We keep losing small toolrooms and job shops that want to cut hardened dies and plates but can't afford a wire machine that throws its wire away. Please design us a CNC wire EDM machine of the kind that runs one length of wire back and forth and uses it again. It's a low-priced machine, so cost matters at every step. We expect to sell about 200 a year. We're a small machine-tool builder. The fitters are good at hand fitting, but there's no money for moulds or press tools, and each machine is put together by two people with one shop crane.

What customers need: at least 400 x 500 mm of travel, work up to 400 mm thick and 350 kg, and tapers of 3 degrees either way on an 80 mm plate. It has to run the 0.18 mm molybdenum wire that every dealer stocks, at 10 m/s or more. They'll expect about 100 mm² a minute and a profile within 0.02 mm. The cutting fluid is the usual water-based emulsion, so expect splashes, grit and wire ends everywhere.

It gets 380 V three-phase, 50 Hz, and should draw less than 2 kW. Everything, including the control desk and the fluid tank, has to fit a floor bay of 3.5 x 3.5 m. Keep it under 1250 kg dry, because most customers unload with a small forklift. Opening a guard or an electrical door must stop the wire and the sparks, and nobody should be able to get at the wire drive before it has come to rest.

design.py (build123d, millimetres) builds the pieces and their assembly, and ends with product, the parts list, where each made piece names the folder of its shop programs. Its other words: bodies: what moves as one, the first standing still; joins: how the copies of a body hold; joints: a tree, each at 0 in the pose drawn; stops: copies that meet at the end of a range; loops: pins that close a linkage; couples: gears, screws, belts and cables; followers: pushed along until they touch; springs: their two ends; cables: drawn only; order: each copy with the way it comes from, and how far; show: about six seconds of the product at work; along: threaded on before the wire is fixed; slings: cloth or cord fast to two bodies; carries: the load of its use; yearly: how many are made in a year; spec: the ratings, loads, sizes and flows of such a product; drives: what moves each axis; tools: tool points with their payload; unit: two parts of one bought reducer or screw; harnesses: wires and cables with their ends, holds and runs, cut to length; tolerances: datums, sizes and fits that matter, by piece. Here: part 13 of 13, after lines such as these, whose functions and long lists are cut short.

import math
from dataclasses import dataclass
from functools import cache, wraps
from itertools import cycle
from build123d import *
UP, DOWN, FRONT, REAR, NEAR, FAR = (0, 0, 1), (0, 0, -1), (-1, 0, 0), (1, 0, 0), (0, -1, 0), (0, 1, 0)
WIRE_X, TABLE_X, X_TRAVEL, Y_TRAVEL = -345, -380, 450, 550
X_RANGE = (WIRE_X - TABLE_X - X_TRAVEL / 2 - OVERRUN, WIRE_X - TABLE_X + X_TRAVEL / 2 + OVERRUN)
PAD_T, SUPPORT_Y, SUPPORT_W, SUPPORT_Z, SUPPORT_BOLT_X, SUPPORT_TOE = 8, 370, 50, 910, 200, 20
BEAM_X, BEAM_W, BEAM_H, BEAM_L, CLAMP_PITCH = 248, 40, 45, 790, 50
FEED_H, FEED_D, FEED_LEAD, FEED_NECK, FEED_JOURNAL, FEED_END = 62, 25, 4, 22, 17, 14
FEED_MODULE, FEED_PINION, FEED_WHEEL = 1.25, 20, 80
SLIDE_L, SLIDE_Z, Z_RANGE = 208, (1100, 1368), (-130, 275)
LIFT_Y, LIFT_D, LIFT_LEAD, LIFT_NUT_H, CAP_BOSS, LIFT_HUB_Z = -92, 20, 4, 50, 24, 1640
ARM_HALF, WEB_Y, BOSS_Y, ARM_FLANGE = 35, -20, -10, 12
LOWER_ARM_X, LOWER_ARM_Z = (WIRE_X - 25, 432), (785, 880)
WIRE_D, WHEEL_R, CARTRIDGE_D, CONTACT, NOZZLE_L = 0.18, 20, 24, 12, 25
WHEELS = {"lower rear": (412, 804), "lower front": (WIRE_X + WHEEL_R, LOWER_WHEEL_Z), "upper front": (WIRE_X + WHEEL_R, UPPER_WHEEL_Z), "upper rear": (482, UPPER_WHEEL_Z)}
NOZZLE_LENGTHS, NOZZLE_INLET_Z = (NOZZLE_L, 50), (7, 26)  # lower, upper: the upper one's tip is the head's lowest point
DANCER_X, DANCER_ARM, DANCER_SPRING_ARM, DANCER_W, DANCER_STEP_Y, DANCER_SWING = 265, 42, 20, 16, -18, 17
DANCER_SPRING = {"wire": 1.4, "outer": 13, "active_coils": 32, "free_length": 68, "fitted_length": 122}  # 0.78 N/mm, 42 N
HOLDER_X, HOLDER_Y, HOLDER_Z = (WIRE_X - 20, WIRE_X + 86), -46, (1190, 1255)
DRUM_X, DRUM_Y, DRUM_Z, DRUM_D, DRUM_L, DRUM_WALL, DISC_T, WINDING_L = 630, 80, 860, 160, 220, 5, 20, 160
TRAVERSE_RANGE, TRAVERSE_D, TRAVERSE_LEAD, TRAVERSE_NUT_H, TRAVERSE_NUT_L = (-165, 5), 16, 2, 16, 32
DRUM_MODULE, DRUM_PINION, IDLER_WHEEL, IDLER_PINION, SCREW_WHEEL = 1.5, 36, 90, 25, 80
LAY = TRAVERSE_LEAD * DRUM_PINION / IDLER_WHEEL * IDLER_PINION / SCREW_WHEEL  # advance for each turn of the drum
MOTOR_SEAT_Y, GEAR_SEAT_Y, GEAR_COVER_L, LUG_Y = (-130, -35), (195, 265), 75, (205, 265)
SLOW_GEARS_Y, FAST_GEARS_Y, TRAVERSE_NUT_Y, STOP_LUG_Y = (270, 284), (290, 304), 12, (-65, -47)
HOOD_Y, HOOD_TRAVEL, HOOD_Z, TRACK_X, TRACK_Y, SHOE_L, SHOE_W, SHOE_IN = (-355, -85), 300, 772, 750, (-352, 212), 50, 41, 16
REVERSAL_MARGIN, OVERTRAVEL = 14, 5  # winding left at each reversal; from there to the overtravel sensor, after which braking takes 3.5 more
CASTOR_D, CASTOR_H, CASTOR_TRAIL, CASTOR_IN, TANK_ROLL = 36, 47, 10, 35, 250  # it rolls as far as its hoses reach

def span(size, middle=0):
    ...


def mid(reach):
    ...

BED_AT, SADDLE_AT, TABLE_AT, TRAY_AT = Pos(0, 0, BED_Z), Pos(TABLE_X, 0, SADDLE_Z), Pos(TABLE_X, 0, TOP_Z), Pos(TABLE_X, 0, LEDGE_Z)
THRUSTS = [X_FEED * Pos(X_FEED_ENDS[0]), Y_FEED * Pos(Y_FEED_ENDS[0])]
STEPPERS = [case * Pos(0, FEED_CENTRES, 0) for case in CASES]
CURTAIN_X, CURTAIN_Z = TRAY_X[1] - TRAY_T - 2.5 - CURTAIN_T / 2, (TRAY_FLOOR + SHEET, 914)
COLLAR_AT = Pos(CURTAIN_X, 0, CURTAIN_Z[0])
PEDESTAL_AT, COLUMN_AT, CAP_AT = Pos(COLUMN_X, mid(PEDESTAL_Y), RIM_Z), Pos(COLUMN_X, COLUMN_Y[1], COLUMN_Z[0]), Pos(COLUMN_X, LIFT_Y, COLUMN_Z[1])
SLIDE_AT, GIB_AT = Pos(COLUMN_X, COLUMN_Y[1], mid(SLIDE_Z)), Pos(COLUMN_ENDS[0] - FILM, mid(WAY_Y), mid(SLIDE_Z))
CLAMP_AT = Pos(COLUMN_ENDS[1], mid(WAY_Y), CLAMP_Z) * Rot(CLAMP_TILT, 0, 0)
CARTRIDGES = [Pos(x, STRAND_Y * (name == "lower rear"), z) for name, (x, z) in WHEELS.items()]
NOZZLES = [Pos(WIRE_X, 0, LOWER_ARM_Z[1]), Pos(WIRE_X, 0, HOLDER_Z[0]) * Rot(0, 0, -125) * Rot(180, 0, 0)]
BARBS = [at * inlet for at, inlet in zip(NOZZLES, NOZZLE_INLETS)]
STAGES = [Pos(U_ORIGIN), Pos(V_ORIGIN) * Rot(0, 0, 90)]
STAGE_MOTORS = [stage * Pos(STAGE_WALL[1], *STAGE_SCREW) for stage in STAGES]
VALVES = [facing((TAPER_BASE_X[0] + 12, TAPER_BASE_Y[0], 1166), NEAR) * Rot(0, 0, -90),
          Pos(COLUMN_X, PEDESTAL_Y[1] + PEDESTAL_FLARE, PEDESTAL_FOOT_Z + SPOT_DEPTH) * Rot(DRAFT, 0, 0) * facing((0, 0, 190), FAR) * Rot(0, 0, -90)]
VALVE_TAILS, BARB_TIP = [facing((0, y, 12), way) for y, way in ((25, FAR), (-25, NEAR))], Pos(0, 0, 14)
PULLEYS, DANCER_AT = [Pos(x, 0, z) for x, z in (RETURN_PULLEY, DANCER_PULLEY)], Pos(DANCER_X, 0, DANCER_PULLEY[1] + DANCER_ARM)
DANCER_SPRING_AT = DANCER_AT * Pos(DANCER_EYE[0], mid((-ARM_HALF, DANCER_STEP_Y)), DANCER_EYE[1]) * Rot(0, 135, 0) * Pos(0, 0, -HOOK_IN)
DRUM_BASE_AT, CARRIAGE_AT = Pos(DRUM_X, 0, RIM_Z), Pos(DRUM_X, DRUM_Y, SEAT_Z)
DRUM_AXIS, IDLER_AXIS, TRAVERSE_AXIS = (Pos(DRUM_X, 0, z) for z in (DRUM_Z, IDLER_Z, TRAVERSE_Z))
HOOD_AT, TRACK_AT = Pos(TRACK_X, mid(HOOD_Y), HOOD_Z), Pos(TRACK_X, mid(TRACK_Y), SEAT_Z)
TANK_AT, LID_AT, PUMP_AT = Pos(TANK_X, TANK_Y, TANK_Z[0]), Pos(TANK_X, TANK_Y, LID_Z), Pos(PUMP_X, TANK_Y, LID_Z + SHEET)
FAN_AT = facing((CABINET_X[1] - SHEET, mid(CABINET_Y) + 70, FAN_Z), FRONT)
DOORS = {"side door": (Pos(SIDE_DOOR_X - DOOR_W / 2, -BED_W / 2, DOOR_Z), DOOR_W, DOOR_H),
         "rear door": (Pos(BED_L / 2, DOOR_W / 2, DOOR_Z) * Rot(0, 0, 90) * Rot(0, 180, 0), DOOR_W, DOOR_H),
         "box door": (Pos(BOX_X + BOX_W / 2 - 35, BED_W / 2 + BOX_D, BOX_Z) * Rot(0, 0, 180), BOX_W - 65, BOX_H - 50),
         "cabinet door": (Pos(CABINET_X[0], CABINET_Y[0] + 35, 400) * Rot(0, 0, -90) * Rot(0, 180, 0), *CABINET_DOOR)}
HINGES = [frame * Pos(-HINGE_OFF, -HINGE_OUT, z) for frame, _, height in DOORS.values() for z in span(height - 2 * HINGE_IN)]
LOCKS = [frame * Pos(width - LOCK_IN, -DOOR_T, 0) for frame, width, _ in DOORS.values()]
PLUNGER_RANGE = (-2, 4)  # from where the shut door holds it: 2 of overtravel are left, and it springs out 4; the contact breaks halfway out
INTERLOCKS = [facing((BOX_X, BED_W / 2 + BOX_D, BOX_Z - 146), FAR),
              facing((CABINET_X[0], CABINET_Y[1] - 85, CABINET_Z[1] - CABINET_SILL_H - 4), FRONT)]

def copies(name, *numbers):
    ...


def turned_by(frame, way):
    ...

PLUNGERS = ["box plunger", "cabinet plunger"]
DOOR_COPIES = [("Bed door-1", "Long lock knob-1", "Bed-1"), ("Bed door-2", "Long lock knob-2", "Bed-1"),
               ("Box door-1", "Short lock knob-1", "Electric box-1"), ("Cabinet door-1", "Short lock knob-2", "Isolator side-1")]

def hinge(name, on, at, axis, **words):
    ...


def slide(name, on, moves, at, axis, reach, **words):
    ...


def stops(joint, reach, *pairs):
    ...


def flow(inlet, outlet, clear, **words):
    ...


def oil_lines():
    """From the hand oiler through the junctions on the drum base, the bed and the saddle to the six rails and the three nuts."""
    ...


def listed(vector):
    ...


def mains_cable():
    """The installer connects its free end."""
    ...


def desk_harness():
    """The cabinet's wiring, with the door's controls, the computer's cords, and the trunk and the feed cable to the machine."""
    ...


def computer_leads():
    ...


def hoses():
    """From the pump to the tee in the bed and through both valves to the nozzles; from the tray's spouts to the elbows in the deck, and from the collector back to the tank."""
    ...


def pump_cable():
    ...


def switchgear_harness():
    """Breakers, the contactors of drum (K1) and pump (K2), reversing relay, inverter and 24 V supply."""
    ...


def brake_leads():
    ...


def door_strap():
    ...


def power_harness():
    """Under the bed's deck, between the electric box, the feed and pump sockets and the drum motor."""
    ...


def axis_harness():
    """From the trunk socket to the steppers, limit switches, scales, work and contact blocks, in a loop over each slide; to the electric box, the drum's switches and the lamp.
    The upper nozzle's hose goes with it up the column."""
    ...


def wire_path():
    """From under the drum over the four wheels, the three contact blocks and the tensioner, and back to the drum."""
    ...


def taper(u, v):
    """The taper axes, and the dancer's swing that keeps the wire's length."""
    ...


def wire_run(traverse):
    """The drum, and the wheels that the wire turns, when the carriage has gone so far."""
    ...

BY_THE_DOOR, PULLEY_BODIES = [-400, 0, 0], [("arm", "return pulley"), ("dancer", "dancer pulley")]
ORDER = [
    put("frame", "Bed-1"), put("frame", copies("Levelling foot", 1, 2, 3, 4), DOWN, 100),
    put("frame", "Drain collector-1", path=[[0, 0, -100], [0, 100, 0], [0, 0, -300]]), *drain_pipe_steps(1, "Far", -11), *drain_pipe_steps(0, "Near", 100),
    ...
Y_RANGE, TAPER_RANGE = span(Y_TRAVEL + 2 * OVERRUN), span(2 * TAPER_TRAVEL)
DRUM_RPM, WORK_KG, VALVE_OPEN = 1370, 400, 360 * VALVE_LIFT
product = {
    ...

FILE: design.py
    "joints": [
        # Their weight keeps the saddle, the table and the drum carriage on their V and flat rails.
        slide("x axis", "frame", "saddle", SADDLE_AT, REAR, X_RANGE, lifts_off=True), hinge("x screw", "frame", THRUSTS[0], REAR), hinge("x rotor", "frame", STEPPERS[0], REAR),
        slide("y axis", "saddle", "table", TABLE_AT, FAR, Y_RANGE, lifts_off=True), hinge("y screw", "saddle", THRUSTS[1], FRONT), hinge("y rotor", "saddle", STEPPERS[1], FRONT),
        slide("collar", "table", "collar", COLLAR_AT, FAR, Y_RANGE),
        hinge("lift wheel", "frame", CAP_AT, DOWN, range=[z * 360 / LIFT_LEAD for z in Z_RANGE], after={"clamp": 70}),
        slide("z axis", "frame", "arm", SLIDE_AT, UP, Z_RANGE),
        {**hinge("clamp", "arm", CLAMP_AT, REAR, range=[0, 70], pitch=1.5), "type": "screw"},
        slide("u axis", "arm", "u slide", STAGES[0], REAR, TAPER_RANGE), hinge("u screw", "arm", STAGE_MOTORS[0], REAR),
        slide("v axis", "u slide", "v slide", STAGES[1], FAR, TAPER_RANGE), hinge("v screw", "u slide", STAGE_MOTORS[1], REAR),
        slide("traverse", "frame", "carriage", CARRIAGE_AT, FAR, TRAVERSE_RANGE, lifts_off=True),
        hinge("drum", "carriage", DRUM_AXIS, FAR, range=[y * 360 / LAY for y in TRAVERSE_RANGE]),
        hinge("idler", "carriage", IDLER_AXIS * Pos(0, SLOW_GEARS_Y[1]), FAR), hinge("traverse screw", "carriage", TRAVERSE_AXIS * Pos(0, mid(LUG_Y)), FAR),
        *(hinge(f"{name} wheel", body, at, FAR) for name, body, at in zip(WHEELS, ("frame", "frame", "v slide", "arm"), CARTRIDGES)),
        hinge("dancer", "arm", DANCER_AT * Pos(0, mid((-ARM_HALF, BOSS_Y))), FAR, range=list(span(2 * DANCER_SWING)), holds_by="load"),  # the wire holds it against its spring
        *(hinge(wheel, body, at, FAR) for (body, wheel), at in zip(PULLEY_BODIES, PULLEYS)),
        slide("drum guard", "carriage", "drum guard", HOOD_AT, FAR, (0, HOOD_TRAVEL), holds_by=["Guard detent-1", "Guard track-1"]),
        *({**hinge(name, body, at, UP, range=[0, VALVE_OPEN], pitch=1), "type": "screw"} for name, body, at in zip(("upper valve", "lower valve"), ("arm", "frame"), VALVES)),
        slide("tank", "frame", "tank", TANK_AT, NEAR, (0, TANK_ROLL), loose=True), hinge("pump", "tank", PUMP_AT, UP),
        *(hinge(name, "frame", HINGES[2 * k], DOWN, range=[0, 100], after={f"{name} lock": 90}) for k, name in enumerate(DOORS)),
        *(hinge(f"{name} lock", name, at, FAR) for name, at in zip(DOORS, LOCKS)),
        hinge("fan", "frame", FAN_AT, UP),
        *(slide(name, "frame", name, at, turned_by(at, UP), PLUNGER_RANGE) for name, at in zip(PLUNGERS, INTERLOCKS)),
    ],
    "stops": [
        *stops("x axis", X_RANGE, ("X nut bracket-1", "End stop-1"), ("X nut bracket-1", "End stop-2")),
        *stops("y axis", Y_RANGE, ("Y nut bracket-1", "End stop-4"), ("Y nut bracket-1", "End stop-3")),
        *stops("z axis", Z_RANGE, ("Column slide-1", "Lower arm-1"), ("Lift nut-1", "Column cap-1")),
        *stops("u axis", TAPER_RANGE, *[("U slide-1", "Taper stop pin-1")] * 2), *stops("v axis", TAPER_RANGE, *[("Wheel holder-1", "Taper stop pin-2")] * 2),
        *stops("traverse", TRAVERSE_RANGE, ("Drum carriage-1", "End stop-5"), ("Drum carriage-1", "End stop-6")),
        *stops("dancer", span(2 * DANCER_SWING), *(("Dancer lever-1", screw) for screw in copies("Dancer stop screw", 1, 2))),
        *(stop for n, name in enumerate(PLUNGERS, 1) for stop in stops(name, PLUNGER_RANGE, *[(f"Interlock plunger-{n}", f"Interlock switch-{n}")] * 2)),
        *stops("drum guard", (0, HOOD_TRAVEL), ("Guard shoe-1", "Guard stop screw-1"), ("Guard shoe-2", "Guard stop screw-2")),
        *({"joint": name, "at": 0, "between": [panel, wall]} for name, (panel, _, wall) in zip(DOORS, DOOR_COPIES)),
    ],
    "couples": [
        *({"follows": f"{a} screw", "drive": f"{a} axis", "ratio": -360 / FEED_LEAD, "between": [f"{a.upper()} ball screw-1", f"{a.upper()} ball nut-1"], "unit": True} for a in "xy"),
        *({"follows": f"{a} rotor", "drive": f"{a} screw", "ratio": -FEED_WHEEL / FEED_PINION, "between": [f"Feed pinion-{n}", f"Feed gear-{n}"]} for n, a in enumerate("xy", 1)),
        *({"follows": f"{a} screw", "drive": f"{a} axis", "ratio": -360, "between": [f"Taper lead screw-{n}", f"Taper nut-{n}"], "unit": True} for n, a in enumerate("uv", 1)),
        {"follows": "z axis", "drive": "lift wheel", "ratio": LIFT_LEAD / 360, "between": ["Lift nut-1", "Lift screw-1"]},
        {"follows": "idler", "drive": "drum", "ratio": -DRUM_PINION / IDLER_WHEEL, "between": ["Idler gear-1", "Drum pinion-1"]},
        {"follows": "traverse screw", "drive": "idler", "ratio": -IDLER_PINION / SCREW_WHEEL, "between": ["Traverse gear-1", "Idler pinion-1"]},
        {"follows": "traverse", "drive": "traverse screw", "ratio": TRAVERSE_LEAD / 360, "between": ["Traverse nut-1", "Traverse screw-1"]},
    ],
    "followers": [{"joint": name, "between": [f"Interlock plunger-{n}", panel], "toward": 1} for n, (name, (panel, _, _)) in enumerate(zip(PLUNGERS, DOOR_COPIES[2:]), 1)],
    "springs": [{"copy": "Dancer spring-1", "from": ["dancer", listed(DANCER_SPRING_AT.position)], "to": ["arm", listed((DANCER_SPRING_AT * Pos(0, 0, DANCER_SPRING["fitted_length"])).position)]}],
    "loops": [{"between": ["frame", "collar"], "type": "slot", "at": [CURTAIN_X, 0, mid(LOWER_ARM_Z)], "axis": list(UP), "along": list(REAR)}],  # the collar also slides along the lower arm
    "slings": [*([curtain, "table", "collar"] for curtain in copies("Curtain", 1, 2)), *([cover, "frame", "saddle"] for cover in ("Roller cover band-1", "Screw bellows-1"))],
    "drives": [
        # 0.5 N m at 600 rpm through 4 : 1 and a lead of 4; 0.1 N m on a lead of 1 at an efficiency of 0.25
        *({"joint": f"{a} axis", "by": [f"Feed stepper-{n}", f"Feed stepper shaft-{n}"], "rated": 2500, "peak": 5000, "speed": 10, "brake": False} for n, a in enumerate("xy", 1)),
        *({"joint": f"{a} axis", "by": [f"Taper stepper-{n}", f"Taper lead screw-{n}"], "rated": 150, "peak": 300, "speed": 3, "brake": False} for n, a in enumerate("uv", 1)),
        {"joint": "drum", "by": ["Drum motor-1", "Drum motor shaft-1"], "rated": 2.5, "peak": 3.8, "speed": 6 * DRUM_RPM, "brake": False},  # the inverter gives 150%
        {"joint": "pump", "by": ["Pump-1", "Pump impeller-1"], "rated": 0.3, "peak": 0.6, "speed": 6 * 2800, "brake": False},
        {"joint": "fan", "by": ["Fan-1", "Fan rotor-1"], "rated": 0.015, "peak": 0.02, "speed": 6 * 2600, "brake": False},
    ],
    "tools": [{"on": "Work beam-1", "at": [TABLE_X - BEAM_X, 0, SUPPORT_Z + BEAM_H], "payload_kg": WORK_KG},
              {"on": "Upper nozzle-1", "at": [WIRE_X, 0, HOLDER_Z[0] - NOZZLE_LENGTHS[1]], "payload_kg": 1.5}],  # the wire's tension
    "carries": [{"on": copies("Work beam", 1, 2), "newtons": 9.81 * WORK_KG}],
    # Supplies
    #   380 V 3~ 4 A     mains, isolator and breaker C10 in the desk; feed cable to socket 2, breaker C6 in the electric box
    #   230 V 1.5 A      L3 and neutral in the desk: computer, monitor, fan, and through K3 the stepper supply
    #   90 V DC 6 A      K3, pulse transformer, rectifier, pulse board and ballast resistors; trunk to the work support (+) and two contact blocks (-)
    #   36 V DC 4 A      power supply, for the four stepper drivers
    #   24 V DC 1 A      control transformer: lamp, contactors, reversing relay, sensors, interface board
    # Each transformer carries fuses for its primary and its secondary.
    # What stays live behind an open door has touch-proof terminals; shrink tube covers the fan's soldered tabs.
    # Stop chain: +24V, stop buttons on the upper arm and at the drum, drum guard, box door, cabinet door, stop button on the desk, coil of K3, which holds itself.
    # The reset selector makes it only while the drum selector is off, so neither shutting a guard nor a reset starts the drum.
    # Behind it the interface board's relay, which drops when the wire breaks, feeds the selectors:
    #   drum 1.1 A      overtravel sensor, reversing relay (set and reset by the two reversal sensors), run inputs of the inverter; K1, screened 4 x 0.75.
    #                   The inverter stays on the mains, and brakes into its resistor in 1.2 s at any stop; K1 parts the motor from it after 2 s.
    #   guard lock 0.11 A   released by the inverter's standstill relay
    #   pump 0.3 A      motor breaker, K2, socket 1, 4 x 0.75
    #   pulses, speed    inputs of the interface board and of the inverter
    # Through the trunk and the harness Axes:
    #   X, Y steppers 2.8 A, U, V steppers 1.5 A      drivers 1 to 4
    #   two scales 5 V, four limit switches 24 V      J4 and J5 of the interface board
    #   wire break contact                            J6 of the interface board
    #   lamp 0.2 A                                    24 V terminals of the electric box
    "cables": [{"d": WIRE_D, "finish": "steel", "through": [[body, list(at), list(way)] for body, at, way in wire_path()]}],
    "harnesses": [mains_cable(), desk_harness(), *computer_leads(), switchgear_harness(), brake_leads(), door_strap(), power_harness(), axis_harness(), pump_cable(), *hoses(), *oil_lines()],
    "order": ORDER,

    "show": [
        {"move": {"drum guard": HOOD_TRAVEL, "clamp": 70}, "seconds": 0.8},
        {"move": {"lift wheel": -100 * 360 / LIFT_LEAD}, "seconds": 1},
        {"move": {"clamp": 0, "upper valve": VALVE_OPEN, "lower valve": VALVE_OPEN}, "seconds": 0.5},
        {"move": {"x axis": -120, "y axis": 200, **taper(-15, -15), **wire_run(-80), "pump": 3600, "fan": 3600}, "seconds": 1.2, "steady": True},
        {"move": {"x axis": 240, "y axis": -200, **taper(15, 15), **wire_run(REVERSAL_MARGIN - WINDING_L), "pump": 7200, "fan": 7200}, "seconds": 1.2, "steady": True},
        {"move": {"x axis": 0, "y axis": 0, **taper(0, 0), **wire_run(-REVERSAL_MARGIN), "pump": 10800, "fan": 10800}, "seconds": 1.2, "steady": True},
    ],
    "tolerances": {"together": [[base, piece] for base, pieces in {  # once aligned, they are reamed through for their dowels
        "Bed": ("Thrust housing", "Gear case", "Pedestal"), "Saddle": ("Thrust housing", "Gear case", "X nut bracket"), "Table": ("Y nut bracket",),
        "Column": ("Pedestal", "Lower arm"), "Column slide": ("Upper arm",), "Drum carriage": ("Motor support", "Gear support"), "Drum tube": ("Drum disc",)}.items() for piece in pieces]},
    "spec": {
        "grams": 1050000,
        "volts": 380, "watts": 1500,
        "flows": [*(flow(barb * BARB_TIP, at * Pos(0, 0, length), 2.5) for barb, at, length in zip(BARBS, NOZZLES, NOZZLE_LENGTHS)),
                  *(flow(*(at * tip for tip in VALVE_TAILS), 2.5, open={name: VALVE_OPEN}, shut={name: 0}) for name, at in zip(("upper valve", "lower valve"), VALVES))],
        "mates": [["Motor support-1", "IEC 71 B5 bell"], ["Gear case-1", "NEMA 23 mount"], ["Taper motor plate-1", "NEMA 17 mount"], ["X nut bracket-1", "nut housing 25"],
                  ["Y nut bracket-1", "nut housing 25"], ["Gear case-2", "housing seat 6203"], ["Gear support-1", "housing seat 6204"], ["Drum shaft-1", "shaft seat 6204"],
                  ["Drum carriage-1", "housing seat 6001"], ["Switch box-1", "22 hole"], ["Cabinet door-1", "22 hole"]],
        "work": [{"drive": "lift wheel", "by": "hand", "out": "z axis", "travel": Z_RANGE[1] - Z_RANGE[0], "newtons": 250},
                 {"drive": "drum", "by": "motor", "out": "traverse", "travel": WINDING_L, "newtons": 150, "rated": 2500}],
    },
}
